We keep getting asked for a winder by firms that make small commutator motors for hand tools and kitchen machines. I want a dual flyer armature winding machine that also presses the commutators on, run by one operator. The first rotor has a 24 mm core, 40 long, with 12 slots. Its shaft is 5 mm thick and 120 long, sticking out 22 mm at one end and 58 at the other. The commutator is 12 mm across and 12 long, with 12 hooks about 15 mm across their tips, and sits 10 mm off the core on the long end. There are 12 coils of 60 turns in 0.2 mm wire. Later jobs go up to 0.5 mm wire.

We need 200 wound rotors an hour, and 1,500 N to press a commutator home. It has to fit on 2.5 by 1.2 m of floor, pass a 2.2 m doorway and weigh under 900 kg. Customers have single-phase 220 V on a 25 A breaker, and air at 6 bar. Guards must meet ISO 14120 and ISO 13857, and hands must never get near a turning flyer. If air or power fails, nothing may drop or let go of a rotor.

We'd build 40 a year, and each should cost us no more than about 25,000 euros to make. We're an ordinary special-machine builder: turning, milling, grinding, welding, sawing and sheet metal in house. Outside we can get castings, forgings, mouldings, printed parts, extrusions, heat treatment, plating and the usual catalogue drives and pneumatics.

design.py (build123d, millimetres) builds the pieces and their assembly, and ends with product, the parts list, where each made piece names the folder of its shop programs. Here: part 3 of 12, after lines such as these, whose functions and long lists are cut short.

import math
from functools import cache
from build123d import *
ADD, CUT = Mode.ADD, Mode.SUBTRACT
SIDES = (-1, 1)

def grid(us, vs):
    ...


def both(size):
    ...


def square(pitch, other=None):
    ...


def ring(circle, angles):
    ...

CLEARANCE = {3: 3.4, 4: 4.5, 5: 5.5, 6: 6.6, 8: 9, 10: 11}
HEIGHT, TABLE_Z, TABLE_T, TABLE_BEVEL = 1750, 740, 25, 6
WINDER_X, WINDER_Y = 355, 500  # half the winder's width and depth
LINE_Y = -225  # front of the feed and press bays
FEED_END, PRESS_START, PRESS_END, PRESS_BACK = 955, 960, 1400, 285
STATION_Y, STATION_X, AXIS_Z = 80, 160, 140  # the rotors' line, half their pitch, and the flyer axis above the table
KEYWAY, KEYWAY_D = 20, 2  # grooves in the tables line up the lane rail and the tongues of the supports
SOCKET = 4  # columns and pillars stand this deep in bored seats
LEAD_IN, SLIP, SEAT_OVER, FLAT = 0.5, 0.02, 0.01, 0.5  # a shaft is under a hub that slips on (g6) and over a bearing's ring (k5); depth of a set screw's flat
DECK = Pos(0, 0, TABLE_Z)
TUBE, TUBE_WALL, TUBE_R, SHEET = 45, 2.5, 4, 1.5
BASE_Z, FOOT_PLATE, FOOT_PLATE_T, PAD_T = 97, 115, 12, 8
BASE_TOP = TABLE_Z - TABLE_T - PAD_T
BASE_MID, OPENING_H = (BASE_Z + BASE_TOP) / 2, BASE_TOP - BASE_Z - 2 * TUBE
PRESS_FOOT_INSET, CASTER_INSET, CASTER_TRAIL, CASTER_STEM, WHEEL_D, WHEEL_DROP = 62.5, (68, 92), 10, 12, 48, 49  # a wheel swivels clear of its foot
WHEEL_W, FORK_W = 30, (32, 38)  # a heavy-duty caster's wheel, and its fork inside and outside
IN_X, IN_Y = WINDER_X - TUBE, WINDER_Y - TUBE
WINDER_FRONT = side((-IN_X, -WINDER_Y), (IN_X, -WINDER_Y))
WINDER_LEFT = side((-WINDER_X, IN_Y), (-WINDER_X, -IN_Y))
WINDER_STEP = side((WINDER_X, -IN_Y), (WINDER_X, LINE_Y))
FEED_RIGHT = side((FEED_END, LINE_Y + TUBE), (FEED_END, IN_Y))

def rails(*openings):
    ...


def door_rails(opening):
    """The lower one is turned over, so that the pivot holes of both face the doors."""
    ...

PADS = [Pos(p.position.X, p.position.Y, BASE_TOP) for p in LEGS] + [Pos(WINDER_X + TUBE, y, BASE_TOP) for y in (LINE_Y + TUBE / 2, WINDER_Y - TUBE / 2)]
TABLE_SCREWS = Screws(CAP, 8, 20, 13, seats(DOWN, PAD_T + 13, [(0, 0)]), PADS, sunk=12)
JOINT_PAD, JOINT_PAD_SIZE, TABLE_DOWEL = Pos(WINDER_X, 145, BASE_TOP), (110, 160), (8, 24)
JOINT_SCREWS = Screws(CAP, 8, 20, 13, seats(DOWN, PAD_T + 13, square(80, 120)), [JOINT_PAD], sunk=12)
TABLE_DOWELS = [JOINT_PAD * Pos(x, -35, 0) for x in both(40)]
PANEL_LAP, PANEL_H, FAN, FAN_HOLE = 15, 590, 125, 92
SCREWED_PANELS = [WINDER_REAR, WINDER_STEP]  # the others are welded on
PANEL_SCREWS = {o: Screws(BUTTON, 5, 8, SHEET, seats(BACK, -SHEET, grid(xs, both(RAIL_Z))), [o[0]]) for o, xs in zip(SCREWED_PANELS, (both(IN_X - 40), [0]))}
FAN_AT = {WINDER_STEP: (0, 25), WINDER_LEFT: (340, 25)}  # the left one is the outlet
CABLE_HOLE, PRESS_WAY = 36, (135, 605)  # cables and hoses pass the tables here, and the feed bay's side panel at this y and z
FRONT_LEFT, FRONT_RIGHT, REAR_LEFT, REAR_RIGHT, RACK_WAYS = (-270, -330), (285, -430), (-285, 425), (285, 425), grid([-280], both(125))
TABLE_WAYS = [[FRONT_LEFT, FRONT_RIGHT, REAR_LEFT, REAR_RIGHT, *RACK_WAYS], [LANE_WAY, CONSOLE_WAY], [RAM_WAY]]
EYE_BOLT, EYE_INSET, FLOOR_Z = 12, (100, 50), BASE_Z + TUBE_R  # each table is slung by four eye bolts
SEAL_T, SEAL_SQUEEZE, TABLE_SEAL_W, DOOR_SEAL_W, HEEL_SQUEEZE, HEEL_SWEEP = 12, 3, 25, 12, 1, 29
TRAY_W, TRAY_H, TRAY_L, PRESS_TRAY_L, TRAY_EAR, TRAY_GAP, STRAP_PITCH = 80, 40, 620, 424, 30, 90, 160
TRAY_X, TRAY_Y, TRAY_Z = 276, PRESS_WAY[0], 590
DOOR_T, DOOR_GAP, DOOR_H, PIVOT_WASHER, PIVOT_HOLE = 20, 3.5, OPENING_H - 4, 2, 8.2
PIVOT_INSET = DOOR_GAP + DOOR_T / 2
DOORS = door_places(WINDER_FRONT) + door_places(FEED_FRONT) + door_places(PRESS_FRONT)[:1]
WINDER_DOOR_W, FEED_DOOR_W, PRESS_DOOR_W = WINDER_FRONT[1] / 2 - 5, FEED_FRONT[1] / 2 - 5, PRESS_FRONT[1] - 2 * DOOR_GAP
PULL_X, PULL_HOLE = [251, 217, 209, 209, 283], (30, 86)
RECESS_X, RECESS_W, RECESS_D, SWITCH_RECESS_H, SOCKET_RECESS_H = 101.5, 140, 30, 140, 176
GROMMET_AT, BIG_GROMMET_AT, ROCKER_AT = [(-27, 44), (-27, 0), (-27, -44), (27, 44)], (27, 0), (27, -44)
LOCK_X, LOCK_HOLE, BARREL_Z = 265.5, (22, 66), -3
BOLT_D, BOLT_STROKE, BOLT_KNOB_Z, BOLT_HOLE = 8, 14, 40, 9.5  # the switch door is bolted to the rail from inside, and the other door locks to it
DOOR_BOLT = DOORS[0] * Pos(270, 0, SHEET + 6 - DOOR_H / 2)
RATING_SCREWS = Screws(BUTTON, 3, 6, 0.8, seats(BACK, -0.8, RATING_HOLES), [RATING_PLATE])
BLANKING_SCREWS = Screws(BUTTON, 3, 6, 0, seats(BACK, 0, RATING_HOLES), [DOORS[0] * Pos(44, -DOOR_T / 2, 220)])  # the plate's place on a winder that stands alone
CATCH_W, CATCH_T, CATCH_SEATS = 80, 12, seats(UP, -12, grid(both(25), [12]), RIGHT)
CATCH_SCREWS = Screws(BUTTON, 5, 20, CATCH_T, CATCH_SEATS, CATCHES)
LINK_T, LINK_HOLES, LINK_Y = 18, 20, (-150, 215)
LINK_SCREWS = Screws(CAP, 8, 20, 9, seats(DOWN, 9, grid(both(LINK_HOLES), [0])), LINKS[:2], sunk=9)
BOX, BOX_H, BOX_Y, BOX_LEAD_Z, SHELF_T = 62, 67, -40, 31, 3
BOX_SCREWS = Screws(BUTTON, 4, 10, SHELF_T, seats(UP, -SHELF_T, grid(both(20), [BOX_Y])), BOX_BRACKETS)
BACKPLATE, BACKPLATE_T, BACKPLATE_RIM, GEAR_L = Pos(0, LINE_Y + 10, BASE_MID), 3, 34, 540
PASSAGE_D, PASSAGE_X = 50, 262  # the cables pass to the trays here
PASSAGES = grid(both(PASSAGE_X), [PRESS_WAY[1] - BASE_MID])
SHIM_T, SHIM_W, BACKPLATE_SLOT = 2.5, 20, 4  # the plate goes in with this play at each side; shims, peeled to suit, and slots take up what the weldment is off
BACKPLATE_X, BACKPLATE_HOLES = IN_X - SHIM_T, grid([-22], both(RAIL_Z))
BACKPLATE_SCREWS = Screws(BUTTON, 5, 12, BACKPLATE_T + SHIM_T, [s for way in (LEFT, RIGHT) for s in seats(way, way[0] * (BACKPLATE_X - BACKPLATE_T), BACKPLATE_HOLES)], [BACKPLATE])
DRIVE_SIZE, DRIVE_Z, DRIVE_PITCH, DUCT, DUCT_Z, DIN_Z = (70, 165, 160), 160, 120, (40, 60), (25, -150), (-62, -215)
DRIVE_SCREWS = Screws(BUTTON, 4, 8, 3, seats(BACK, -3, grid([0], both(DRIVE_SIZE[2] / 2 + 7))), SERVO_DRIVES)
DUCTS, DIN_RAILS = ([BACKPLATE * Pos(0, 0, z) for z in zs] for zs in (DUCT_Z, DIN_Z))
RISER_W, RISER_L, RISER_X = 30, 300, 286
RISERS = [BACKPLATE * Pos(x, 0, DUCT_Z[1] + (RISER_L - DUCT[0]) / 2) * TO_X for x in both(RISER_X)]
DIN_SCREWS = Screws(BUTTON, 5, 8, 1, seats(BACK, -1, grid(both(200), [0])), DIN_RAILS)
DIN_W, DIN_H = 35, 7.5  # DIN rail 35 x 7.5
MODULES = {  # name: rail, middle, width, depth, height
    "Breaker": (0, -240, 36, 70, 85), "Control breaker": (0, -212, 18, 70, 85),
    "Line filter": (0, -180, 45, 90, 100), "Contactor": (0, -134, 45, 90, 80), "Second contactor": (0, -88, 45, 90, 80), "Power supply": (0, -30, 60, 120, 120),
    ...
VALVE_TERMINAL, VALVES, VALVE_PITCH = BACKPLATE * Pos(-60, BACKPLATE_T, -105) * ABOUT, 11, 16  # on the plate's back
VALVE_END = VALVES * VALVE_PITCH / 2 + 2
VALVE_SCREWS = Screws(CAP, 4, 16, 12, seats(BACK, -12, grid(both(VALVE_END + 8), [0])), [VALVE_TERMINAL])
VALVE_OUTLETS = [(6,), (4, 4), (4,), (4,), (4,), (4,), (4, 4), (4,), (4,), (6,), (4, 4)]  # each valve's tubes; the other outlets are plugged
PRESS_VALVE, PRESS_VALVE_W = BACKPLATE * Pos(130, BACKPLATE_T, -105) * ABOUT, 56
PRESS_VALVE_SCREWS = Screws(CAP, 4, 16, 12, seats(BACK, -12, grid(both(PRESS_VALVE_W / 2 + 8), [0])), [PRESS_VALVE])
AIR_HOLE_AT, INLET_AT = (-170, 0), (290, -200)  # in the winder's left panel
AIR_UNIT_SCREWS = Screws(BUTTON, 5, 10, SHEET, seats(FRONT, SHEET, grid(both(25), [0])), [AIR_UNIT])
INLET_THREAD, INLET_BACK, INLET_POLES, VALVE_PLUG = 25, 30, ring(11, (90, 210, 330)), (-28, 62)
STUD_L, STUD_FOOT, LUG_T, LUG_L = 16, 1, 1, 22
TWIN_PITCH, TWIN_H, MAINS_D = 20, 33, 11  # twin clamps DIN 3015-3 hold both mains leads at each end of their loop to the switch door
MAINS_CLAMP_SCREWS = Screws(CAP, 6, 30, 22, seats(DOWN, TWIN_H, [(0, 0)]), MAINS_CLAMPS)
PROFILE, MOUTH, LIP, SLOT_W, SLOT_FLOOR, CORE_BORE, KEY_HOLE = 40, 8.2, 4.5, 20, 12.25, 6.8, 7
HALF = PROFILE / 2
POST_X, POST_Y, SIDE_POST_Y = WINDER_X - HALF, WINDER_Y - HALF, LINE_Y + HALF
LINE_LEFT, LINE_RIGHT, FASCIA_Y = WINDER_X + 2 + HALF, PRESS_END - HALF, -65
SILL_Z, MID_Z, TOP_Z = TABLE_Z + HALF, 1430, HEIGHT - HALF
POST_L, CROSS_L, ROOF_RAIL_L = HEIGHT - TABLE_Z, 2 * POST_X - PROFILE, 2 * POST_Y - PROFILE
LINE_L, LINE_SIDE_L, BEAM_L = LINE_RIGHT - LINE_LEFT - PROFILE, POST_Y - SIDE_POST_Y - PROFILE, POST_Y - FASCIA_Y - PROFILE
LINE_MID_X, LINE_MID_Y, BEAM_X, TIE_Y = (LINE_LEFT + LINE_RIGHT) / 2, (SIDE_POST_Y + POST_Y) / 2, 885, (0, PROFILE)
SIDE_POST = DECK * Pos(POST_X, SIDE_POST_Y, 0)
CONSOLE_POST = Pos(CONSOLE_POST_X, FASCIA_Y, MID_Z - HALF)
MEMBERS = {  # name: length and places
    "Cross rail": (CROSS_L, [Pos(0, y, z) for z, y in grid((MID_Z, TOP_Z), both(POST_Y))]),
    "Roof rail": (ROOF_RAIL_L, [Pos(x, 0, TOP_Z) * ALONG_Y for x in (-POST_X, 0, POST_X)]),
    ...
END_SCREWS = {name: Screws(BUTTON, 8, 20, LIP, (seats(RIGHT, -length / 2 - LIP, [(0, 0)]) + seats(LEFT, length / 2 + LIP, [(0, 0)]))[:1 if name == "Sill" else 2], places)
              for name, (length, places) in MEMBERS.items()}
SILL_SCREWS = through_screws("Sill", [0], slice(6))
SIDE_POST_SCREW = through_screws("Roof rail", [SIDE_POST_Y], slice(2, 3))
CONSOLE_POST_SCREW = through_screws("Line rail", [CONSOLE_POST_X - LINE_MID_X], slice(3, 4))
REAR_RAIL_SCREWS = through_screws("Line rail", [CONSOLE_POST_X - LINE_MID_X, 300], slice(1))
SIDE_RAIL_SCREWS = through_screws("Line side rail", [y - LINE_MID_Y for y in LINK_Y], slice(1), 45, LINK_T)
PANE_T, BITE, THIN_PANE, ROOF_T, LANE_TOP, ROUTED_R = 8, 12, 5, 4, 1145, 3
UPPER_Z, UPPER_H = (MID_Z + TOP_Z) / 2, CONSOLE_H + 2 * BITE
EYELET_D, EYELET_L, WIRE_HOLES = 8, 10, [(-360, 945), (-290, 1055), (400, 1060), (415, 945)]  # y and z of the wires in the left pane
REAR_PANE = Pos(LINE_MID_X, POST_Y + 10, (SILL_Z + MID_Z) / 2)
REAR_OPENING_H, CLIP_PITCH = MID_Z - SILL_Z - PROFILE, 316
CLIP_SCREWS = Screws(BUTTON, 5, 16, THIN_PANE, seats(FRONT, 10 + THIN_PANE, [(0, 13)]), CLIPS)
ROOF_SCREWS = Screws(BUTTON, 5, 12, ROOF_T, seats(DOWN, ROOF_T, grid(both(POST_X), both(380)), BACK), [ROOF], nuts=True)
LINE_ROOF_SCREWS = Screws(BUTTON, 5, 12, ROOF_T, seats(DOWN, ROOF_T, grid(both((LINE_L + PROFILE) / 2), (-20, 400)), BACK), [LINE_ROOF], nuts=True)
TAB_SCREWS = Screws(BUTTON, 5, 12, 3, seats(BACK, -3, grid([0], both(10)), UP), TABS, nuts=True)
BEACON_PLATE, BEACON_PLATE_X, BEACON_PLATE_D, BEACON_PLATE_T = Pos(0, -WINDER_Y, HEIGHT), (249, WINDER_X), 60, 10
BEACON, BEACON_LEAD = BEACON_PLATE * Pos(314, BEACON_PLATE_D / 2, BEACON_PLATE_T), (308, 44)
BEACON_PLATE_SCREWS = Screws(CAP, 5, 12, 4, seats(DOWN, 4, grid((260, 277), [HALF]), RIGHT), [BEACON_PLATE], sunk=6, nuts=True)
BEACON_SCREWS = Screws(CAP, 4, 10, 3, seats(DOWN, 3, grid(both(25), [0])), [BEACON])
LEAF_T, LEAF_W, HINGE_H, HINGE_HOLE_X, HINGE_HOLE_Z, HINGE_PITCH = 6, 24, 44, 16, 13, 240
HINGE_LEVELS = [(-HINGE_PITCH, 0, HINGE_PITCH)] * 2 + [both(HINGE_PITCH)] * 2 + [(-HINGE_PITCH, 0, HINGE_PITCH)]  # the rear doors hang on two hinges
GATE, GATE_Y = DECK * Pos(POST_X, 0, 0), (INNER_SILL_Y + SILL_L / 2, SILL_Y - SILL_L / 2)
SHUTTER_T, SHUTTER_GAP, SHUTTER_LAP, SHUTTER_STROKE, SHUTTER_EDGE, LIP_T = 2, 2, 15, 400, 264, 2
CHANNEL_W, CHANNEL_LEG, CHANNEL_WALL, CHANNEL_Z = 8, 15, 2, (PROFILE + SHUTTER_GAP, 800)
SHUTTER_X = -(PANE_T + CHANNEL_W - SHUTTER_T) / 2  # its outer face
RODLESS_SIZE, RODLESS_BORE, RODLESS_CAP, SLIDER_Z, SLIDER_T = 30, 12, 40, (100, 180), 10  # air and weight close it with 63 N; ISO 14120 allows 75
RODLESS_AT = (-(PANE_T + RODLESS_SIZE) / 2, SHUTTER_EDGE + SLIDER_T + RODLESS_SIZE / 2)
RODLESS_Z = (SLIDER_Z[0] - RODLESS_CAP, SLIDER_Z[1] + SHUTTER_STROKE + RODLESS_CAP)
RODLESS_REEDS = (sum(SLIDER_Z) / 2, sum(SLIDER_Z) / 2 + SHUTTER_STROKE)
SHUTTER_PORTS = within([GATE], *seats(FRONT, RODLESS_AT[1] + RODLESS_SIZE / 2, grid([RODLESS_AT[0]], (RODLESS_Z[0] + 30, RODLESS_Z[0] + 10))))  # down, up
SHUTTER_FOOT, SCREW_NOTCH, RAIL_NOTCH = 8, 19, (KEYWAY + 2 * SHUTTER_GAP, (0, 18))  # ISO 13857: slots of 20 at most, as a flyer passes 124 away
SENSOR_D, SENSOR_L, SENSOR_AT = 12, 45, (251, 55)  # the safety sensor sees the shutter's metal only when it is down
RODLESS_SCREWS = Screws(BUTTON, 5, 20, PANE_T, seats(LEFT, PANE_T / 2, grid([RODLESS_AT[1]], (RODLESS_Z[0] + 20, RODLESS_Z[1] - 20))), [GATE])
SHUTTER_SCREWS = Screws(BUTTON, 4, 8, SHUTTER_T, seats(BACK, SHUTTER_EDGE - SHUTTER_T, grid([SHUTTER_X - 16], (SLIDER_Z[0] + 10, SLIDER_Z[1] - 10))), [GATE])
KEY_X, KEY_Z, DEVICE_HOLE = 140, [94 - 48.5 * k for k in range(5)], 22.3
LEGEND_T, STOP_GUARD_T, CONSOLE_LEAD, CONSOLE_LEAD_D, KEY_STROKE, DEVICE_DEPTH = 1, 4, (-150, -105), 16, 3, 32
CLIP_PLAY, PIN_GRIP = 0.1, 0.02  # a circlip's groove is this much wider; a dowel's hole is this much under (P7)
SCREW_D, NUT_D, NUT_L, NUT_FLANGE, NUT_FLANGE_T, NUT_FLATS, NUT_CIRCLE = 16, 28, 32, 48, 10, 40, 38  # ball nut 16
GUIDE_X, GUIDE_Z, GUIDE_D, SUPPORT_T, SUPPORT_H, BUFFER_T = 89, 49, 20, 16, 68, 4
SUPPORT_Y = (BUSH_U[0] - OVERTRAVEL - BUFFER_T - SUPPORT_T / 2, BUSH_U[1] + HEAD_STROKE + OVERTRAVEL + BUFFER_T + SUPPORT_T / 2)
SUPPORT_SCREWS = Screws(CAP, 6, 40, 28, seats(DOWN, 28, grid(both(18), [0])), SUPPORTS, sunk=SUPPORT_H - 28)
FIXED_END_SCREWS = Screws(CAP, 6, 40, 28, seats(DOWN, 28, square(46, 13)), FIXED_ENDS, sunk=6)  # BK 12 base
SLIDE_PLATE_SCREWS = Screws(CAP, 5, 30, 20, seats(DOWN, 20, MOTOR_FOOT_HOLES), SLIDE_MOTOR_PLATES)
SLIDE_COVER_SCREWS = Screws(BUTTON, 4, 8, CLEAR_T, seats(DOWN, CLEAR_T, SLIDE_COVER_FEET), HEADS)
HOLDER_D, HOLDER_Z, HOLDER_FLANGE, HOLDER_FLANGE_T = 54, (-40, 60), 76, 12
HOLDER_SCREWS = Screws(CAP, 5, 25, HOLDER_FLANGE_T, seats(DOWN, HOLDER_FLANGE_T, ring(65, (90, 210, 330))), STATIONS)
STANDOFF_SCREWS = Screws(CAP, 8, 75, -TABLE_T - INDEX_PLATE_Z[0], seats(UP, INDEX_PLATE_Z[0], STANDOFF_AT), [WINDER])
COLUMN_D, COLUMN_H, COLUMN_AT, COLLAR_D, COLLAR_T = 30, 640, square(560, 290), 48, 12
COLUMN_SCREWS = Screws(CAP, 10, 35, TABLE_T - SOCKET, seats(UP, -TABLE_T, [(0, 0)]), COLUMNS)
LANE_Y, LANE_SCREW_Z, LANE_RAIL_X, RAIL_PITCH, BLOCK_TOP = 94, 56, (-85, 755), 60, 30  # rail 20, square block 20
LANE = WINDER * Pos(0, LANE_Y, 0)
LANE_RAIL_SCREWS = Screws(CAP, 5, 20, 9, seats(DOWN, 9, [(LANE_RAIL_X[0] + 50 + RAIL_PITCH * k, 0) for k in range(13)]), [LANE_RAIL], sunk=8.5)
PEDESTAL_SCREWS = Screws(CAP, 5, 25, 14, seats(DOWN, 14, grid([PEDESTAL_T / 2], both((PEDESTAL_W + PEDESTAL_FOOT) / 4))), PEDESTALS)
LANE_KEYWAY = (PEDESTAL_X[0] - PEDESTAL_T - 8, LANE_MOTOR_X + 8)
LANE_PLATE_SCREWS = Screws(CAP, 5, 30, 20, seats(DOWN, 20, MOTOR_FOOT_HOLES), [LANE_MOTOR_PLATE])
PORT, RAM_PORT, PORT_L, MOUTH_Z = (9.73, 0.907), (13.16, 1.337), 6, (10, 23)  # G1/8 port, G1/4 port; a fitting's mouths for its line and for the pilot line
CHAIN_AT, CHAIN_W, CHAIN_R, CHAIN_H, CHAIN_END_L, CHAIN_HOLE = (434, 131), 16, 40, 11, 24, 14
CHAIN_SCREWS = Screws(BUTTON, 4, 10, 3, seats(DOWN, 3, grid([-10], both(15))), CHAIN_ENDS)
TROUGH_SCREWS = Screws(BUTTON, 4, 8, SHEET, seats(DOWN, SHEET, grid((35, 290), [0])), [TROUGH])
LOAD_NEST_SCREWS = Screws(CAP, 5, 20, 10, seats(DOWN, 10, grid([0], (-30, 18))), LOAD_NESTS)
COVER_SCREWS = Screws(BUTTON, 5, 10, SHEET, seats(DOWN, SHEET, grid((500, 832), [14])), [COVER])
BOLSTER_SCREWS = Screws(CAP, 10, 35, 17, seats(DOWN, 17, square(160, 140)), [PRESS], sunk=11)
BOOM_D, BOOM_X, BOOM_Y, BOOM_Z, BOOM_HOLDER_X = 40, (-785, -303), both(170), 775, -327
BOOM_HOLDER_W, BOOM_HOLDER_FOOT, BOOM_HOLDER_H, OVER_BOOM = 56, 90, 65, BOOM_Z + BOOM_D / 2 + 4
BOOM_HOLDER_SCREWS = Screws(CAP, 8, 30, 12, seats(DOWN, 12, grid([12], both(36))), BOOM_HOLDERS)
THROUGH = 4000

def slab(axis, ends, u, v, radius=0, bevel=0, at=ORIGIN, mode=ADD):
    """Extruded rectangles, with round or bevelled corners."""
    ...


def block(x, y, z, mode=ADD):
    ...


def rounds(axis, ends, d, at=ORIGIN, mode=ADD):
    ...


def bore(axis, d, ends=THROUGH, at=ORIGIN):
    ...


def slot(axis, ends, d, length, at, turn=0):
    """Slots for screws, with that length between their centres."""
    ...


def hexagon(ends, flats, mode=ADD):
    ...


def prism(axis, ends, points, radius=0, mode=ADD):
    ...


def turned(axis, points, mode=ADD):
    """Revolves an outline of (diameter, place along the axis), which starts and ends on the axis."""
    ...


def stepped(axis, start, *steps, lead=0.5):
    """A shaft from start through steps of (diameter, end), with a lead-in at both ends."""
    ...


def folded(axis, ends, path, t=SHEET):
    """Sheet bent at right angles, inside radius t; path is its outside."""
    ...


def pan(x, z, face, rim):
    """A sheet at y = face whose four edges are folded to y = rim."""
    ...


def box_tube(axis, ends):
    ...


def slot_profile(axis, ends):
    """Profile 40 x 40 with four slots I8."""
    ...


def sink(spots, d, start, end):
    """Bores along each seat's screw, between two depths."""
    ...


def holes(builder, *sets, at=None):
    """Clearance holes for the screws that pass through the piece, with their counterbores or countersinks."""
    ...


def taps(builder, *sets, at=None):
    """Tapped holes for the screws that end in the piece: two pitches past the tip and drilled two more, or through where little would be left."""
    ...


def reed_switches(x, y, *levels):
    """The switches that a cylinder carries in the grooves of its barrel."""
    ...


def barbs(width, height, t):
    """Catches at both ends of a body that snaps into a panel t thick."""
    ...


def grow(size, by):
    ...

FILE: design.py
@cache
def make_front_rail(opening):
    with BuildPart() as p:
        box_tube("x", opening[1])
        bore("z", 6, (-TUBE / 2, 0), grid(both(opening[1] / 2 - PIVOT_INSET), [(DOOR_T - TUBE) / 2]))
        taps(p, CATCH_SCREWS, at=door_rails(opening)[0])
        if opening is WINDER_FRONT:
            sink([door_rails(opening)[1].inverse() * DOOR_BOLT], BOLT_HOLE, 0, BOLT_STROKE)
    return p.part


@cache
def make_panel_rail(opening):
    with BuildPart() as p:
        box_tube("x", opening[1])
        if opening in SCREWED_PANELS:
            taps(p, PANEL_SCREWS[opening], at=rails(opening)[0])
        if opening in (WINDER_LEFT, WINDER_STEP):
            taps(p, BACKPLATE_SCREWS, at=rails(opening)[0])
    return p.part


def foot_plate_blank(inset):
    prism("z", (-FOOT_PLATE_T, 0), [(0, 0), (FOOT_PLATE, 0), (FOOT_PLATE, FOOT_PLATE - 30), (FOOT_PLATE - 30, FOOT_PLATE), (0, FOOT_PLATE)], 2)
    bore("z", 16, at=[(inset, inset)])  # M16 foot


@cache
def make_caster_plate():
    with BuildPart() as p:
        foot_plate_blank(TUBE / 2)
        bore("z", CASTER_STEM, at=[CASTER_INSET])  # M12 caster
    return p.part


@cache
def make_foot_plate():
    with BuildPart() as p:
        foot_plate_blank(PRESS_FOOT_INSET)
    return p.part


@cache
def make_table_pad(t=PAD_T):
    with BuildPart() as p:
        slab("z", (0, t), TUBE, TUBE, TUBE_R)
        taps(p, TABLE_SCREWS)
    return p.part


def table_dowel_holes(d, at):
    bore("z", d, at=[tuple((at.inverse() * dowel).position)[:2] for dowel in TABLE_DOWELS])


def make_joint_pad(t=PAD_T):
    with BuildPart() as p:
        slab("z", (0, t), *JOINT_PAD_SIZE, TUBE_R)
        table_dowel_holes(TABLE_DOWEL[0] - PIN_GRIP, JOINT_PAD)
        taps(p, JOINT_SCREWS)
    return p.part


def make_table_seal():
    """Laid on the rails and the backplate, round the pads; drawn unsqueezed."""
    x, y = both(IN_X - 5), (5 - IN_Y, BACKPLATE.position.Y - 11)
    with BuildPart() as p:
        slab("z", (BASE_TOP, BASE_TOP + SEAL_T), grow(x, TABLE_SEAL_W), grow(y, TABLE_SEAL_W))
        slab("z", THROUGH, x, y, mode=CUT)
        slab("z", THROUGH, TUBE, TUBE, at=[tuple(pad.position)[:2] for pad in PADS], mode=CUT)
    return p.part


def make_door_seal():
    """Laid round the opening behind the doors' rims, up to the catch, and cut back where their heels swing; drawn unsqueezed."""
    half, back = WINDER_FRONT[1] / 2, DOOR_T - SEAL_SQUEEZE + SEAL_T
    with BuildPart() as p:
        slab("y", (back - SEAL_T, back), 2 * half, DOOR_SEAL_W, at=grid([0], both((OPENING_H - DOOR_SEAL_W) / 2)))
        bore("z", HEEL_SWEEP, at=grid(both(half - PIVOT_INSET), [DOOR_T / 2]))
        for s in SIDES:
            block((s * half, s * (half - DOOR_GAP - HEEL_SQUEEZE)), (DOOR_T - HEEL_SQUEEZE, back), OPENING_H)
        block(CATCH_W, THROUGH, (0, OPENING_H), CUT)
    return p.part


def make_meeting_seal():
    """On the switch door's rim, against the other door."""
    rim = WINDER_DOOR_W - DOOR_T / 2
    with BuildPart() as p:
        block((rim, WINDER_FRONT[1] - 2 * PIVOT_INSET - rim), (0, DOOR_T / 2), DOOR_H - 4 * SHEET)
    return p.part


@cache
def make_eye_plug():
    with BuildPart() as p:
        stepped("z", -10, (EYE_BOLT, 0), (16, 2))
        hexagon((-3, 2), 6, CUT)
    return p.part


@cache
def make_floor(front, flank, stud_holes=False):
    with BuildPart() as p:
        block(front[1], flank[1], (0, SHEET))
        if stud_holes:
            bore("z", 20, at=square(*[o[1] + 2 * (TUBE - PRESS_FOOT_INSET) for o in (front, flank)]))
    return p.part


@cache
def make_cable_tray(length):
    """It hangs by the two ears of one wall; a branch leaves through the gap between them, and straps pass through the slots of its floor."""
    half, straps = TRAY_W / 2, round(length / STRAP_PITCH)
    with BuildPart() as p:
        folded("x", length, [(-half, TRAY_H), (-half, 0), (half, 0), (half, BASE_TOP - TUBE - TRAY_Z)])
        block(length - 2 * TRAY_EAR, THROUGH, (TRAY_H, THROUGH), CUT)
        block(TRAY_GAP, (half - 4 * SHEET, half), THROUGH, CUT)
        slot("z", THROUGH, 4, 8, grid([STRAP_PITCH * (k - (straps - 1) / 2) for k in range(straps)], (-28, -18, 3, 28)))
    return p.part


@cache
def make_foot():
    with BuildPart() as p:
        turned("z", [(88, 0), (90, 1), (90, 15), (30, 31), (20, 33), (16, 33), (16, 115)])
        hexagon((35, 46), 24)
    return p.part


@cache
def make_caster_fork():
    with BuildPart() as p:
        rounds("z", (0, FOOT_PLATE_T), CASTER_STEM)
        hexagon((-4, 0), 19)
        rounds("z", (-12, -4), 36)
        prism("y", FORK_W[1], [(-12, -12), (12, -12), (CASTER_TRAIL + 11, -WHEEL_DROP), (CASTER_TRAIL + 5, -WHEEL_DROP - 10), (CASTER_TRAIL - 7, -WHEEL_DROP - 10), (-8, -36)])
        block(THROUGH, FORK_W[0], (-70, -15), CUT)
        rounds("y", FORK_W[1], 8, [(CASTER_TRAIL, -WHEEL_DROP)])
    return p.part


@cache
def make_caster_wheel():
    with BuildPart() as p:
        stepped("y", -WHEEL_W / 2, (WHEEL_D, WHEEL_W / 2), lead=3)
        bore("y", 8.1)
    return p.part


@cache
def make_panel(opening):
    with BuildPart() as p:
        slab("y", (-SHEET, 0), opening[1] + (-2 if opening is WINDER_STEP else 2 * PANEL_LAP), PANEL_H, 2)
        if opening in SCREWED_PANELS:
            holes(p, PANEL_SCREWS[opening])
        if opening in FAN_AT:
            slab("y", THROUGH, FAN_HOLE, FAN_HOLE, at=[FAN_AT[opening]], mode=CUT)
        if opening is FEED_RIGHT:
            bore("y", CABLE_HOLE, at=[(PRESS_WAY[0] - opening[0].position.Y, PRESS_WAY[1] - BASE_MID)])
        if opening is WINDER_LEFT:
            bore("y", 20, at=[AIR_HOLE_AT])
            bore("y", INLET_THREAD + 0.2, at=[INLET_AT])
            holes(p, AIR_UNIT_SCREWS, at=opening[0])
    return p.part


@cache
def make_filter_fan():
    with BuildPart() as p:
        slab("y", (-12, 0), FAN, FAN, 4)
        slab("y", (-12, -7), 92, 6, at=[(0, 11 * k) for k in range(-4, 5)], mode=CUT)
        block(FAN_HOLE - 0.2, (0, 40), FAN_HOLE - 0.2)
        barbs(20, FAN_HOLE, SHEET)
        bore("y", 86, (-7, 40))
        block(88, (34, 40), 5)
        block(5, (34, 40), 88)
        rounds("y", (12, 40), 34)
    return p.part


def door_blank(width, *pulls):
    pan((-DOOR_T / 2, width - DOOR_T / 2), DOOR_H, -DOOR_T / 2, DOOR_T / 2)
    bore("z", PIVOT_HOLE)
    slab("y", THROUGH, *PULL_HOLE, at=grid(pulls, [0]), mode=CUT)


def make_switch_door():
    with BuildPart() as p:
        door_blank(WINDER_DOOR_W, PULL_X[0])
        slab("y", THROUGH, RECESS_W, SWITCH_RECESS_H, at=[(RECESS_X, 0)], mode=CUT)
        sink([DOORS[0].inverse() * DOOR_BOLT], PIVOT_HOLE, 0, BOLT_STROKE)
        taps(p, BLANKING_SCREWS, at=DOORS[0])
    return p.part


def make_socket_door():
    with BuildPart() as p:
        door_blank(WINDER_DOOR_W, PULL_X[1])
        slab("y", THROUGH, RECESS_W, SOCKET_RECESS_H, at=[(RECESS_X, 0)], mode=CUT)
        slab("y", THROUGH, *LOCK_HOLE, at=[(LOCK_X, 0)], mode=CUT)
    return p.part


@cache
def make_feed_door():
    with BuildPart() as p:
        door_blank(FEED_DOOR_W, PULL_X[2])
    return p.part


def make_press_door():
    with BuildPart() as p:
        door_blank(PRESS_DOOR_W, PULL_X[4])
        taps(p, RATING_SCREWS, at=DOORS[4])
    return p.part


def make_switch_recess():
    with BuildPart() as p:
        pan(RECESS_W + 2 * SHEET, SWITCH_RECESS_H + 2 * SHEET, SHEET, SHEET - RECESS_D)
        bore("y", DEVICE_HOLE)  # 22 hole
    return p.part


def make_socket_recess():
    with BuildPart() as p:
        pan(RECESS_W + 2 * SHEET, SOCKET_RECESS_H + 2 * SHEET, SHEET, SHEET - RECESS_D)
        bore("y", 20, at=GROMMET_AT)
        bore("y", 25, at=[BIG_GROMMET_AT])
        slab("y", THROUGH, 26, 26, at=[ROCKER_AT], mode=CUT)
    return p.part


@cache
def make_grommet(d):
    with BuildPart() as p:
        turned("y", [(d + 1, -2), (d + 3, -1), (d + 3, 0), (d, 0), (d, SHEET), (d + 1.2, SHEET), (d - 1, 5)])
        bore("y", d - 4, (-1, 5))
    return p.part


@cache
def make_cable_bush(d, t):
    """It snaps into a hole through a wall t thick; the cables pierce its membrane, which keeps wire ends out of the cabinet."""
    with BuildPart() as p:
        turned("y", [(d + 3, -2), (d + 6, -1), (d + 6, 0), (d, 0), (d, t), (d + 1.2, t), (d - 2, t + 4)])
        bore("y", d - 5, (-1, t + 4))
    return p.part


def make_rocker_switch():
    with BuildPart() as p:
        slab("y", (-2, 0), 31, 31, 1)
        prism("x", 22, [(-2, -11), (-3, -11), (-3, 0), (-7, 11), (-2, 11)])
        block(25.8, (0, 24), 25.8)
        barbs(12, 26, SHEET)
    return p.part


@cache
def make_pull(t):
    """Recessed pull that snaps into a panel t thick."""
    width, height = PULL_HOLE
    with BuildPart() as p:
        slab("y", (-3, 0), 44, 100, 5)
        prism("x", (5, 21), [(-3, -48), (-9, -38), (-9, 38), (-3, 48)])
        slab("y", (0, 14), width - 0.2, height - 0.2, ROUTED_R)
        barbs(16, height, t)
        slab("y", (0, 12.5), width - 3.2, height - 3.2, ROUTED_R - 1.5, mode=CUT)
        slab("y", (-9, 0), (-13, 5), 76, 4, mode=CUT)
    return p.part


def make_door_lock():
    with BuildPart() as p:
        slab("y", (-3, 0), 26, 75, 2)
        slab("y", (-4.5, -3), 17, (-14, 26), 1)
        slab("y", (-4.5, -3), 17, (-28, -16), 1)
        block(LOCK_HOLE[0] - 0.2, (0, 16), LOCK_HOLE[1] - 0.2)
        barbs(12, LOCK_HOLE[1], SHEET)
        block(LOCK_HOLE[0] - 3.2, (0, 16), LOCK_HOLE[1] - 3.2, CUT)
        rounds("y", (0, 16), 14, [(0, BARREL_Z)])
        bore("y", 8.1, at=[(0, BARREL_Z)])
    return p.part


def make_bolt_barrel():
    with BuildPart() as p:
        block(20, (SHEET - DOOR_T / 2, 7), (0, 60))
        bore("z", BOLT_D + 0.1)
        block(5.2, (0, DOOR_T), (BOLT_KNOB_Z - BOLT_STROKE - 2.5, BOLT_KNOB_Z + 2.5), CUT)
    return p.part


@cache
def make_door_bolt():
    with BuildPart() as p:
        stepped("z", -5, (BOLT_D, 60), lead=1.5)
        block(5, (0, 10), grow((BOLT_KNOB_Z, BOLT_KNOB_Z), 2.5))
        rounds("y", (10, 20), 12, [(0, BOLT_KNOB_Z)])
    return p.part


@cache
def make_lock_cam():
    """A quarter turn of the barrel swings the cam behind the rim of the other door"""
    with BuildPart() as p:
        stepped("y", -5.5, (12, -4.55), (8, 16.05), (12, DOOR_T + 1), lead=0.2)
        slab("y", (DOOR_T + 0.5, DOOR_T + 3.5), 16, (-45, 8), 6)
        block(1.5, (-5.5, -1), 6, CUT)
    return p.part


@cache
def make_door_pivot():
    with BuildPart() as p:
        stepped("z", -6, (6, 0), (8, 4), (12, 8))
        hexagon((5, 8), 4, CUT)
    return p.part


@cache
def make_catch():
    with BuildPart() as p:
        slab("z", (-CATCH_T, 0), CATCH_W, (0, 24), 2)
        holes(p, CATCH_SCREWS)
    return p.part


def make_rating_plate():
    with BuildPart() as p:
        slab("y", (-0.8, 0), 95, 56, 2)
        slab("y", (-0.8, -0.5), 26, 22, at=[(-16, 7), (28, 7)], mode=CUT)
        holes(p, RATING_SCREWS)
    return p.part

def make_isolator_plate():
    with BuildPart() as p:
        slab("z", (0, 5), 62, 62, 3)
        rounds("z", (-14, 0), 22)
        bore("z", 8.1, (-5, 5))
    return p.part


def make_isolator_knob():
    with BuildPart() as p:
        rounds("z", (5, 14), 56)
        bore("z", 14, at=ring(66, range(0, 360, 60)))
        bore("z", 40, (9, 14))
        slab("z", (9, 26), 12, (-30, 14), 3)
        rounds("z", (-5, 5), 8)
    return p.part


def make_isolator_switch():
    with BuildPart() as p:
        slab("z", (-62, -SHEET), 48, 54, 3)
        bore("z", 22, (-16, 0))
    return p.part


def table_blank(x, y, ways):
    slab("z", (-TABLE_T, 0), x, y, bevel=TABLE_BEVEL)
    bore("z", EYE_BOLT, at=grid(grow(x, -EYE_INSET[0]), grow(y, -EYE_INSET[1])))
    bore("z", CABLE_HOLE, at=ways)


def keyways(x, y, at):
    slab("z", (-KEYWAY_D, 0), x, y, 6, at=at, mode=CUT)


def make_winder_table():
    with BuildPart() as p:
        table_blank(2 * WINDER_X, 2 * WINDER_Y, TABLE_WAYS[0])
        keyways(LANE_KEYWAY, KEYWAY + 2 * SLIP, [(0, LANE.position.Y)])
        keyways(KEYWAY + 2 * SLIP, 2 * (SUPPORT_Y[1] + SUPPORT_T), grid(both(GUIDE_X), [STATION_Y]))
        bore("z", HOLDER_D, at=grid(both(STATION_X), [STATION_Y]))
        bore("z", COLUMN_D + SLIP, (-SOCKET, 0), [(x, STATION_Y + y) for x, y in COLUMN_AT])
        table_dowel_holes(TABLE_DOWEL[0] + SLIP, DECK)
        holes(p, TABLE_SCREWS, JOINT_SCREWS, COLUMN_SCREWS, at=DECK)
        taps(p, SUPPORT_SCREWS, FIXED_END_SCREWS, SLIDE_PLATE_SCREWS, SLIDE_COVER_SCREWS, HOLDER_SCREWS, STANDOFF_SCREWS,
             LANE_RAIL_SCREWS, PEDESTAL_SCREWS, BOOM_HOLDER_SCREWS, SILL_SCREWS, TROUGH_SCREWS, at=DECK)
    return p.part


def make_feed_table():
    with BuildPart() as p:
        table_blank((WINDER_X, FEED_END), (LINE_Y, WINDER_Y), TABLE_WAYS[1])
        keyways(LANE_KEYWAY, KEYWAY + 2 * SLIP, [(0, LANE.position.Y)])
        bore("z", CHAIN_HOLE, at=[CHAIN_AT])
        table_dowel_holes(TABLE_DOWEL[0] + SLIP, DECK)
        holes(p, TABLE_SCREWS, JOINT_SCREWS, at=DECK)
        taps(p, LANE_RAIL_SCREWS, PEDESTAL_SCREWS, LANE_PLATE_SCREWS, COVER_SCREWS, SILL_SCREWS, REAR_RAIL_SCREWS, LINK_SCREWS, CHAIN_SCREWS, LOAD_NEST_SCREWS, at=DECK)
    return p.part


def make_press_table():
    with BuildPart() as p:
        table_blank((PRESS_START, PRESS_END), (LINE_Y, WINDER_Y), TABLE_WAYS[2])
        holes(p, TABLE_SCREWS, at=DECK)
        taps(p, BOLSTER_SCREWS, REAR_RAIL_SCREWS, SIDE_RAIL_SCREWS, LINK_SCREWS, at=DECK)
    return p.part


@cache
def make_link_plate():
    with BuildPart() as p:
        slab("z", (0, LINK_T), 100, 50, bevel=10)
        holes(p, LINK_SCREWS)
    return p.part


@cache
def make_box_bracket():
    with BuildPart() as p:
        folded("x", BOX + 2, [(0, 24), (0, -SHELF_T), (BOX_Y - BOX / 2 - 2, -SHELF_T)], SHELF_T)
        holes(p, BOX_SCREWS)
    return p.part


@cache
def make_button_box():
    with BuildPart() as p:
        slab("z", (0, BOX_H), BOX, BOX, 4, at=[(0, BOX_Y)])
        slab("z", (12, BOX_H - 5), BOX - 5, BOX - 5, 2, at=[(0, BOX_Y)], mode=CUT)
        bore("z", 22, (BOX_H - 5, BOX_H), [(0, BOX_Y)])
        for d, end in ((16, 3), (13, 8)):  # the gland that grips its lead
            rounds("y", (BOX_Y + BOX / 2, BOX_Y + BOX / 2 + end), d, [(0, BOX_LEAD_Z)])
        bore("y", 5, (BOX_Y, 0), [(0, BOX_LEAD_Z)])
        taps(p, BOX_SCREWS)
    return p.part


@cache
def make_button_body():
    """22 device."""
    with BuildPart() as p:
        turned("z", [(22, -DEVICE_DEPTH), (22, 0), (29, 0), (29, 4), (26, 9)])
        bore("z", 23.1, (4 - KEY_STROKE, 5.5))  # the operator's collar travels here
        bore("z", 21.1, (5.5, 9))
    return p.part


@cache
def make_button_cap():
    with BuildPart() as p:
        stepped("z", 4, (23, 5.5), (21, 11))
    return p.part


@cache
def make_start_button():
    with BuildPart() as p:
        turned("z", [(22, -DEVICE_DEPTH), (22, 0), (29, 0), (29, 4), (26, 9), (21, 9), (21, 14), (19, 15)])
    return p.part


def make_selector_knob():
    with BuildPart() as p:
        stepped("z", 4, (23, 5.5), (21, 11))
        slab("z", (11, 22), 6, 21, 2)
    return p.part


@cache
def make_mushroom():
    with BuildPart() as p:
        turned("z", [(23, 4), (23, 5.5), (21, 5.5), (21, 16), (34, 16), (34, 21), (30, 24), (16, 26)])
    return p.part


@cache
def make_legend_plate():
    with BuildPart() as p:
        slab("z", (0, LEGEND_T), 29, (-14.5, 25), 3)
        bore("z", DEVICE_HOLE)
    return p.part


def make_stop_guard():
    with BuildPart() as p:
        prism("y", 36, [(-27, 0), (27, 0), (25, 34), (21, 34), (19, STOP_GUARD_T), (-19, STOP_GUARD_T), (-21, 34), (-25, 34)])
        bore("z", DEVICE_HOLE)
    return p.part


# ================================================================ Switchgear and air supply
def make_backplate():
    with BuildPart() as p:
        folded("z", (-PANEL_H / 2, BASE_TOP - BASE_MID), [(-BACKPLATE_X, -BACKPLATE_RIM), *grid(both(BACKPLATE_X), [BACKPLATE_T]), (BACKPLATE_X, -BACKPLATE_RIM)], BACKPLATE_T)
        bore("y", PASSAGE_D, at=PASSAGES)
        slot("x", THROUGH, CLEARANCE[BACKPLATE_SCREWS.d], BACKPLATE_SLOT, BACKPLATE_HOLES, 90)
        taps(p, DRIVE_SCREWS, DIN_SCREWS, VALVE_SCREWS, PRESS_VALVE_SCREWS, at=BACKPLATE)
    return p.part


@cache
def make_shim_pack():
    with BuildPart() as p:
        slab("z", (0, SHIM_T), SHIM_W, SHIM_W, 2)
        slot("z", THROUGH, CLEARANCE[BACKPLATE_SCREWS.d], SHIM_W, [(SHIM_W / 2, 0)])
    return p.part


@cache
def make_servo_drive():
    width, depth, height = DRIVE_SIZE
    with BuildPart() as p:
        block(width, (-DRIVE_SCREWS.grip, 0), height + 28)
        slab("y", (-depth, 0), width, height, 2)
        slab("z", THROUGH, (width / 2 - 14, width / 2), 5, at=[(0, -12 - 10 * k) for k in range(8)], mode=CUT)  # cooling fins
        slab("y", (-depth - 10, -depth), 12, 36, 1, at=grid(both(16), (-52, -8, 36)))  # plugs for mains, motors and encoders
        slab("y", (-depth, 1 - depth), 44, (62, 74), mode=CUT)
        holes(p, DRIVE_SCREWS)
    return p.part


def slotted_duct(length, width):
    depth, slots = DUCT[1], length // 60 - 1
    block(length, (-depth, 0), width)
    block(THROUGH, (2 - depth, -2), width - 4, CUT)
    slab("z", THROUGH, 12, (4 - depth, -12), at=[(30 * k, 0) for k in range(-slots, slots + 1)], mode=CUT)


@cache
def make_wiring_duct():
    with BuildPart() as p:
        slotted_duct(GEAR_L, DUCT[0])
    return p.part


@cache
def make_riser_duct():
    """Its fingers are broken out where the level ducts meet it."""
    with BuildPart() as p:
        slotted_duct(RISER_L, RISER_W)
        slab("z", THROUGH, DUCT[0] - 6, (4 - DUCT[1], -12), at=[((RISERS[0].inverse() * duct).position.X, 0) for duct in DUCTS], mode=CUT)
    return p.part


@cache
def make_mains_clamp():
    """Weld plate, two jaws and a cover, which one screw draws together."""
    with BuildPart() as p:
        for ends in ((0, 3), (TWIN_H - 3, TWIN_H)):
            slab("z", ends, 38, 30, 2)
        block(36, 28, (0, TWIN_H))
        bore("y", MAINS_D, at=grid(both(TWIN_PITCH / 2), [TWIN_H / 2]))
        slab("y", THROUGH, TWIN_PITCH, 0.6, at=grid(both(TWIN_PITCH), [TWIN_H / 2]), mode=CUT)
        holes(p, MAINS_CLAMP_SCREWS)
        taps(p, MAINS_CLAMP_SCREWS)
    return p.part


@cache
def make_din_rail():
    half = [(0, 13.5), (1 - DIN_H, 13.5), (1 - DIN_H, DIN_W / 2), (-DIN_H, DIN_W / 2), (-DIN_H, 12.5), (-1, 12.5)]
    with BuildPart() as p:
        prism("x", GEAR_L, half + [(y, -z) for y, z in half[::-1]])
        holes(p, DIN_SCREWS)
    return p.part


@cache
def make_module(name):
    """A device that snaps on the rail, with a row of terminals above and below its face."""
    _, _, width, depth, height = MODULES[name]
    count = int(width // 11)
    with BuildPart() as p:
        block(width, (-DIN_H - 0.7 * depth, -DIN_H), height)
        block(width, (-DIN_H - depth, -DIN_H), 0.55 * height)
        for s in SIDES:
            edge = DIN_W / 2
            prism("x", width, [(y, s * z) for y, z in ((-DIN_H, edge), (1 - DIN_H, edge), (1 - DIN_H, edge - 0.5), (-3, edge + 0.5), (-3, edge + 2), (-DIN_H, edge + 2))])
        bore("y", 5, (-DIN_H - depth, 3 - DIN_H - 0.7 * depth), grid([11 * (k - (count - 1) / 2) for k in range(count)], both(0.39 * height)))
    return p.part


def make_valve_terminal():
    pitches = [VALVE_PITCH * (k - (VALVES - 1) / 2) for k in range(VALVES)]
    with BuildPart() as p:
        block(both(VALVE_END + 16), (-VALVE_SCREWS.grip, 0), 60)
        block(both(VALVE_END), (-30, 0), 80)
        slab("y", (-62, -30), VALVE_PITCH - 1, 96, 1, at=grid(pitches[:1] + pitches[2:], [-4]))
        slab("y", (-82, -30), VALVE_PITCH - 1, 96, 1, at=[(pitches[1], -4)])  # the shields' valve stands further out, on its check spacer
        rounds("z", (40, 52), 10, grid(pitches, (-8, -21)))
        for x, tubes in zip(pitches, VALVE_OUTLETS):
            for d, y in zip(tubes, (-8, -21)):
                bore("z", d, (36, 52), [(x, y)])  # push-in
        holes(p, VALVE_SCREWS)
    return p.part


def make_press_valve():
    """Two spools in series, each with a switch that tells its place: the ram comes down only if both have moved."""
    with BuildPart() as p:
        block(PRESS_VALVE_W + 32, (-PRESS_VALVE_SCREWS.grip, 0), 40)
        block(PRESS_VALVE_W, (-30, 0), 80)
        slab("y", (-66, -30), 26, 110, 1, at=grid(both(14), [-12]))
        rounds("z", (40, 52), 12, grid(both(14), [-15]))
        bore("z", 6, (36, 52), grid(both(14), [-15]))  # push-in 6
        holes(p, PRESS_VALVE_SCREWS)
    return p.part


def make_air_service_unit():
    """Dump valve, and filter regulator with its bowl and gauge."""
    with BuildPart() as p:
        slab("x", (-55, 55), (-48, 0), 44, 4)
        for d, ends, x in ((38, (-115, -22), 25), (30, (22, 66), 25), (26, (22, 50), VALVE_PLUG[0]), (9, (50, VALVE_PLUG[1]), VALVE_PLUG[0]), (8, (-128, -115), 25)):
            rounds("z", ends, d, [(x, -24)])
        rounds("y", (-66, -48), 40, [(25, 0)])
        for s in SIDES:
            bore("x", 13.16, (s * 55, s * 42), [(-24, 0)])  # G1/4 port
        taps(p, AIR_UNIT_SCREWS)
    return p.part


def make_mains_inlet():
    """Three pins in a shroud, and their terminals behind the panel."""
    with BuildPart() as p:
        stepped("z", -INLET_BACK, (22, -12), (INLET_THREAD, 0), (33, 4), (26, 28))
        bore("z", 22, (8, 28))
        rounds("z", (8, 22), 3.5, INLET_POLES)
        bore("z", 4, (-INLET_BACK, 8 - INLET_BACK), INLET_POLES)
    return p.part


@cache
def make_earth_stud():
    with BuildPart() as p:
        stepped("z", 0, (9, STUD_FOOT), (6, STUD_L), lead=0.3)
    return p.part


@cache
def make_earth_lug():
    with BuildPart() as p:
        slab("z", (0, LUG_T), (-6, 14), 12, 5)
        rounds("x", (11, LUG_L), 6, [(0, 3)])
        bore("z", 6.4)
        bore("x", 4, (13, LUG_L), [(0, 3)])
    return p.part


# ================================================================ Guards
@cache
def make_guard_post():
    with BuildPart() as p:
        slot_profile("z", (0, POST_L))
        levels = [z - TABLE_Z for z in (SILL_Z, MID_Z, TOP_Z)]
        bore("x", KEY_HOLE, at=grid([0], levels))
        bore("y", KEY_HOLE, at=grid([0], [*levels, HALF + LINK_T]))
    return p.part


def make_side_post():
    with BuildPart() as p:
        slot_profile("z", (0, POST_L - PROFILE))
        bore("y", KEY_HOLE, at=grid([0], (HALF, MID_Z - TABLE_Z)))
        taps(p, SIDE_POST_SCREW, at=SIDE_POST)
    return p.part


def make_console_post():
    with BuildPart() as p:
        slot_profile("z", (0, TOP_Z - MID_Z))
        bore("x", KEY_HOLE, at=[(0, HALF)])
        taps(p, CONSOLE_POST_SCREW, at=CONSOLE_POST)
    return p.part


@cache
def make_member(name):
    """A rail of the guards: tapped in its ends, with key holes where others butt on it, and counterbores where it is screwed down."""
    key_holes = {"Cross rail": [0], "Roof rail": TIE_Y, "Line rail": [BEAM_X - LINE_MID_X], "Line side rail": [FASCIA_Y - LINE_MID_Y]}
    through = {"Sill": SILL_SCREWS, "Roof rail": SIDE_POST_SCREW, "Line rail": REAR_RAIL_SCREWS, "Line side rail": SIDE_RAIL_SCREWS}
    with BuildPart() as p:
        slot_profile("x", MEMBERS[name][0])
        taps(p, END_SCREWS[name])
        if name in key_holes:
            bore("y", KEY_HOLE, at=grid(key_holes[name], [0]))
        if name in through:
            holes(p, through[name])
    return p.part


@cache
def make_upper_pane(opening):
    with BuildPart() as p:
        block(opening + 2 * BITE, PANE_T, UPPER_H)
    return p.part


def make_left_pane():
    """It stands in the slots of the posts, and fits round the boom holders."""
    edge, sill = POST_Y - HALF + BITE, PROFILE - BITE
    with BuildPart() as p:
        half = [(-LINE_Y - ROUTED_R, 2), (-LINE_Y - ROUTED_R, sill), (edge, sill), (edge, POST_L - PROFILE + BITE)]
        prism("x", PANE_T, half + [(-y, z) for y, z in half[::-1]], ROUTED_R)
        for width, height in ((BOOM_HOLDER_FOOT, BOOM_HOLDER_SCREWS.grip + 6), (BOOM_HOLDER_W, BOOM_HOLDER_H)):
            slab("x", THROUGH, width + 4, 2 * (height + 2), ROUTED_R, at=grid(BOOM_Y, [0]), mode=CUT)
        bore("x", EYELET_D + 0.1, at=[(y, z - TABLE_Z) for y, z in WIRE_HOLES])
        bore("x", 10, at=[(y, OVER_BOOM - TABLE_Z) for _, y in RACK_WAYS])
    return p.part


def make_right_pane():
    with BuildPart() as p:
        block(PANE_T, (SIDE_POST_Y + HALF - BITE, POST_Y - HALF + BITE), (PROFILE - BITE, POST_L - PROFILE + BITE))
        slab("x", THROUGH, GATE_Y, (0, LANE_TOP - TABLE_Z), 6, mode=CUT)  # the transfer passes here
        bore("x", SENSOR_D + 0.5, at=[SENSOR_AT])  # sensor bracket M12
        holes(p, RODLESS_SCREWS)
    return p.part


def make_shutter():
    """Its foot goes down between the sills, straddles the lane's screw and rail, and leaves no room for a hand over the table."""
    top, sill, lane = LANE_TOP - TABLE_Z + SHUTTER_LAP, CHANNEL_Z[0], LANE.position.Y
    with BuildPart() as p:
        folded("z", (sill, top), [(SHUTTER_X, GATE_Y[0] - SHUTTER_LAP), (SHUTTER_X, SHUTTER_EDGE), (SHUTTER_X - 27, SHUTTER_EDGE)], SHUTTER_T)
        block((SHUTTER_X - SHUTTER_T, SHUTTER_X), grow(GATE_Y, -SHUTTER_GAP), (SHUTTER_FOOT, sill))
        slot("x", THROUGH, SCREW_NOTCH, LANE_SCREW_Z, [(lane, LANE_SCREW_Z / 2)], 90)
        slab("x", THROUGH, *RAIL_NOTCH, at=[(lane, 0)], mode=CUT)
        holes(p, SHUTTER_SCREWS)
    return p.part


def make_shutter_lip():
    """The shutter's soft edge: a rubber skirt, whose fingers part round the screw and close under it."""
    lane, foot, finger = LANE.position.Y, RAIL_NOTCH[1][1], 5
    with BuildPart() as p:
        slab("x", (SHUTTER_X - SHUTTER_T - LIP_T, SHUTTER_X - SHUTTER_T), grow(GATE_Y, -SHUTTER_GAP), (SHUTTER_GAP, LANE_SCREW_Z + 26), 2)
        slab("x", THROUGH, *RAIL_NOTCH, at=[(lane, 0)], mode=CUT)
        bore("x", SCREW_D + 2, at=[(lane, LANE_SCREW_Z)])
        slab("x", THROUGH, 2, (0, LANE_SCREW_Z), at=[(lane, 0)], mode=CUT)
        slab("x", THROUGH, 32, 1, at=grid([lane], range(foot + finger, LANE_SCREW_Z - SCREW_D // 2, finger)), mode=CUT)
    return p.part


def make_shutter_guide():
    with BuildPart() as p:
        block(CHANNEL_W, (0, CHANNEL_LEG), CHANNEL_Z)
        block(CHANNEL_W - 2 * CHANNEL_WALL, (CHANNEL_WALL, CHANNEL_LEG), CHANNEL_Z, CUT)
    return p.part


def make_shutter_cylinder():
    """Rodless cylinder: the piston reaches its slider through a sealed slit."""
    (x, y), travel = RODLESS_AT, grow(RODLESS_Z, -RODLESS_CAP)
    with BuildPart() as p:
        slab("z", RODLESS_Z, RODLESS_SIZE, RODLESS_SIZE, bevel=2, at=[RODLESS_AT])
        reed_switches(grow((x, x), 3), (y + RODLESS_SIZE / 2, y + RODLESS_SIZE / 2 + 4), *RODLESS_REEDS)
        bore("z", RODLESS_BORE + 0.05, travel, [RODLESS_AT])
        slab("z", travel, 6.05, (-RODLESS_SIZE, 0), at=[RODLESS_AT], mode=CUT)
        sink([GATE.inverse() * port for port in SHUTTER_PORTS], PORT[0], 0, PORT_L + 2)
        taps(p, RODLESS_SCREWS)
    return p.part


def make_shutter_slider():
    with BuildPart() as p:
        rounds("z", SLIDER_Z, RODLESS_BORE, [RODLESS_AT])
        slab("z", SLIDER_Z, 6, (-RODLESS_SIZE / 2 - 1, 0), at=[RODLESS_AT])
        slab("z", SLIDER_Z, RODLESS_SIZE - 2, (SHUTTER_EDGE, SHUTTER_EDGE + SLIDER_T - 0.05), at=[(RODLESS_AT[0], 0)])
        taps(p, SHUTTER_SCREWS)
    return p.part


def make_shutter_sensor():
    """Sensor M12."""
    with BuildPart() as p:
        stepped("z", -1.5, (16, 0), (SENSOR_D, SENSOR_L), lead=0.3)
    return p.part


def make_rear_pane():
    with BuildPart() as p:
        block(LINE_L - 8, (0, THIN_PANE), REAR_OPENING_H - 8)
        holes(p, CLIP_SCREWS, at=REAR_PANE)
    return p.part


@cache
def make_pane_clip():
    """Twist-in mounting block for slot I8."""
    with BuildPart() as p:
        block(18, 20, (0, 21))
        rounds("z", (-LIP, 0), 7.8)
        slab("z", (-7.5, -LIP), 7.8, 16, 1.5)
        taps(p, CLIP_SCREWS)
    return p.part


def make_winder_roof():
    with BuildPart() as p:
        block(2 * WINDER_X, 2 * WINDER_Y, (0, ROOF_T))
        slab("z", THROUGH, (BEACON_PLATE_X[0] - 1, THROUGH), (-THROUGH, BEACON_PLATE_D - WINDER_Y + 1), ROUTED_R, mode=CUT)
        holes(p, ROOF_SCREWS)
    return p.part


def make_line_roof():
    with BuildPart() as p:
        block(LINE_L + 2 * PROFILE, (FASCIA_Y - HALF, WINDER_Y), (0, ROOF_T))
        holes(p, LINE_ROOF_SCREWS)
    return p.part


@cache
def make_joining_tab():
    with BuildPart() as p:
        slab("y", (-3, 0), (-12, 58), 34, 5)
        slab("y", THROUGH, 20, 5.5, 2.7, at=grid([40], both(10)), mode=CUT)
        holes(p, TAB_SCREWS)
    return p.part


def make_beacon_plate():
    with BuildPart() as p:
        slab("z", (0, BEACON_PLATE_T), BEACON_PLATE_X, (0, BEACON_PLATE_D), bevel=3)
        bore("z", 6, at=[BEACON_LEAD])
        holes(p, BEACON_PLATE_SCREWS)
        taps(p, BEACON_SCREWS, at=BEACON_PLATE)
    return p.part


def make_beacon_stand():
    with BuildPart() as p:
        slab("z", (0, 3), 60, 34, 8)
        prism("y", 24, [(-20, 3), (20, 3), (10, 22), (-10, 22)])
        rounds("y", 28, 40, [(0, 39)])
        rounds("y", 30, 28, [(0, 39)])
        rounds("y", 34, 14, [(0, 39)])
        bore("y", 6, (-17, -13), [(0, 39)])  # the socket of its hinge screw
        turned("z", [(18, 56), (18, 76), (14, 78), (14, 87), (32, 87), (39, 112), (42, 139)])
        holes(p, BEACON_SCREWS)
    return p.part


def make_beacon_lens():
    with BuildPart() as p:
        turned("z", [(42, 139), (40, 203), (36, 206)])
    return p.part


@cache
def make_hinge_strip():
    """It slides down slot I8, and takes the screws of all the hinges of a door."""
    with BuildPart() as p:
        block(2 * HINGE_PITCH + HINGE_H, 15, (-LIP - 5, -LIP))
        bore("z", 5, at=[(level + z, 0) for level, z in grid(HINGE_LEVELS[0], both(HINGE_HOLE_Z))])
    return p.part
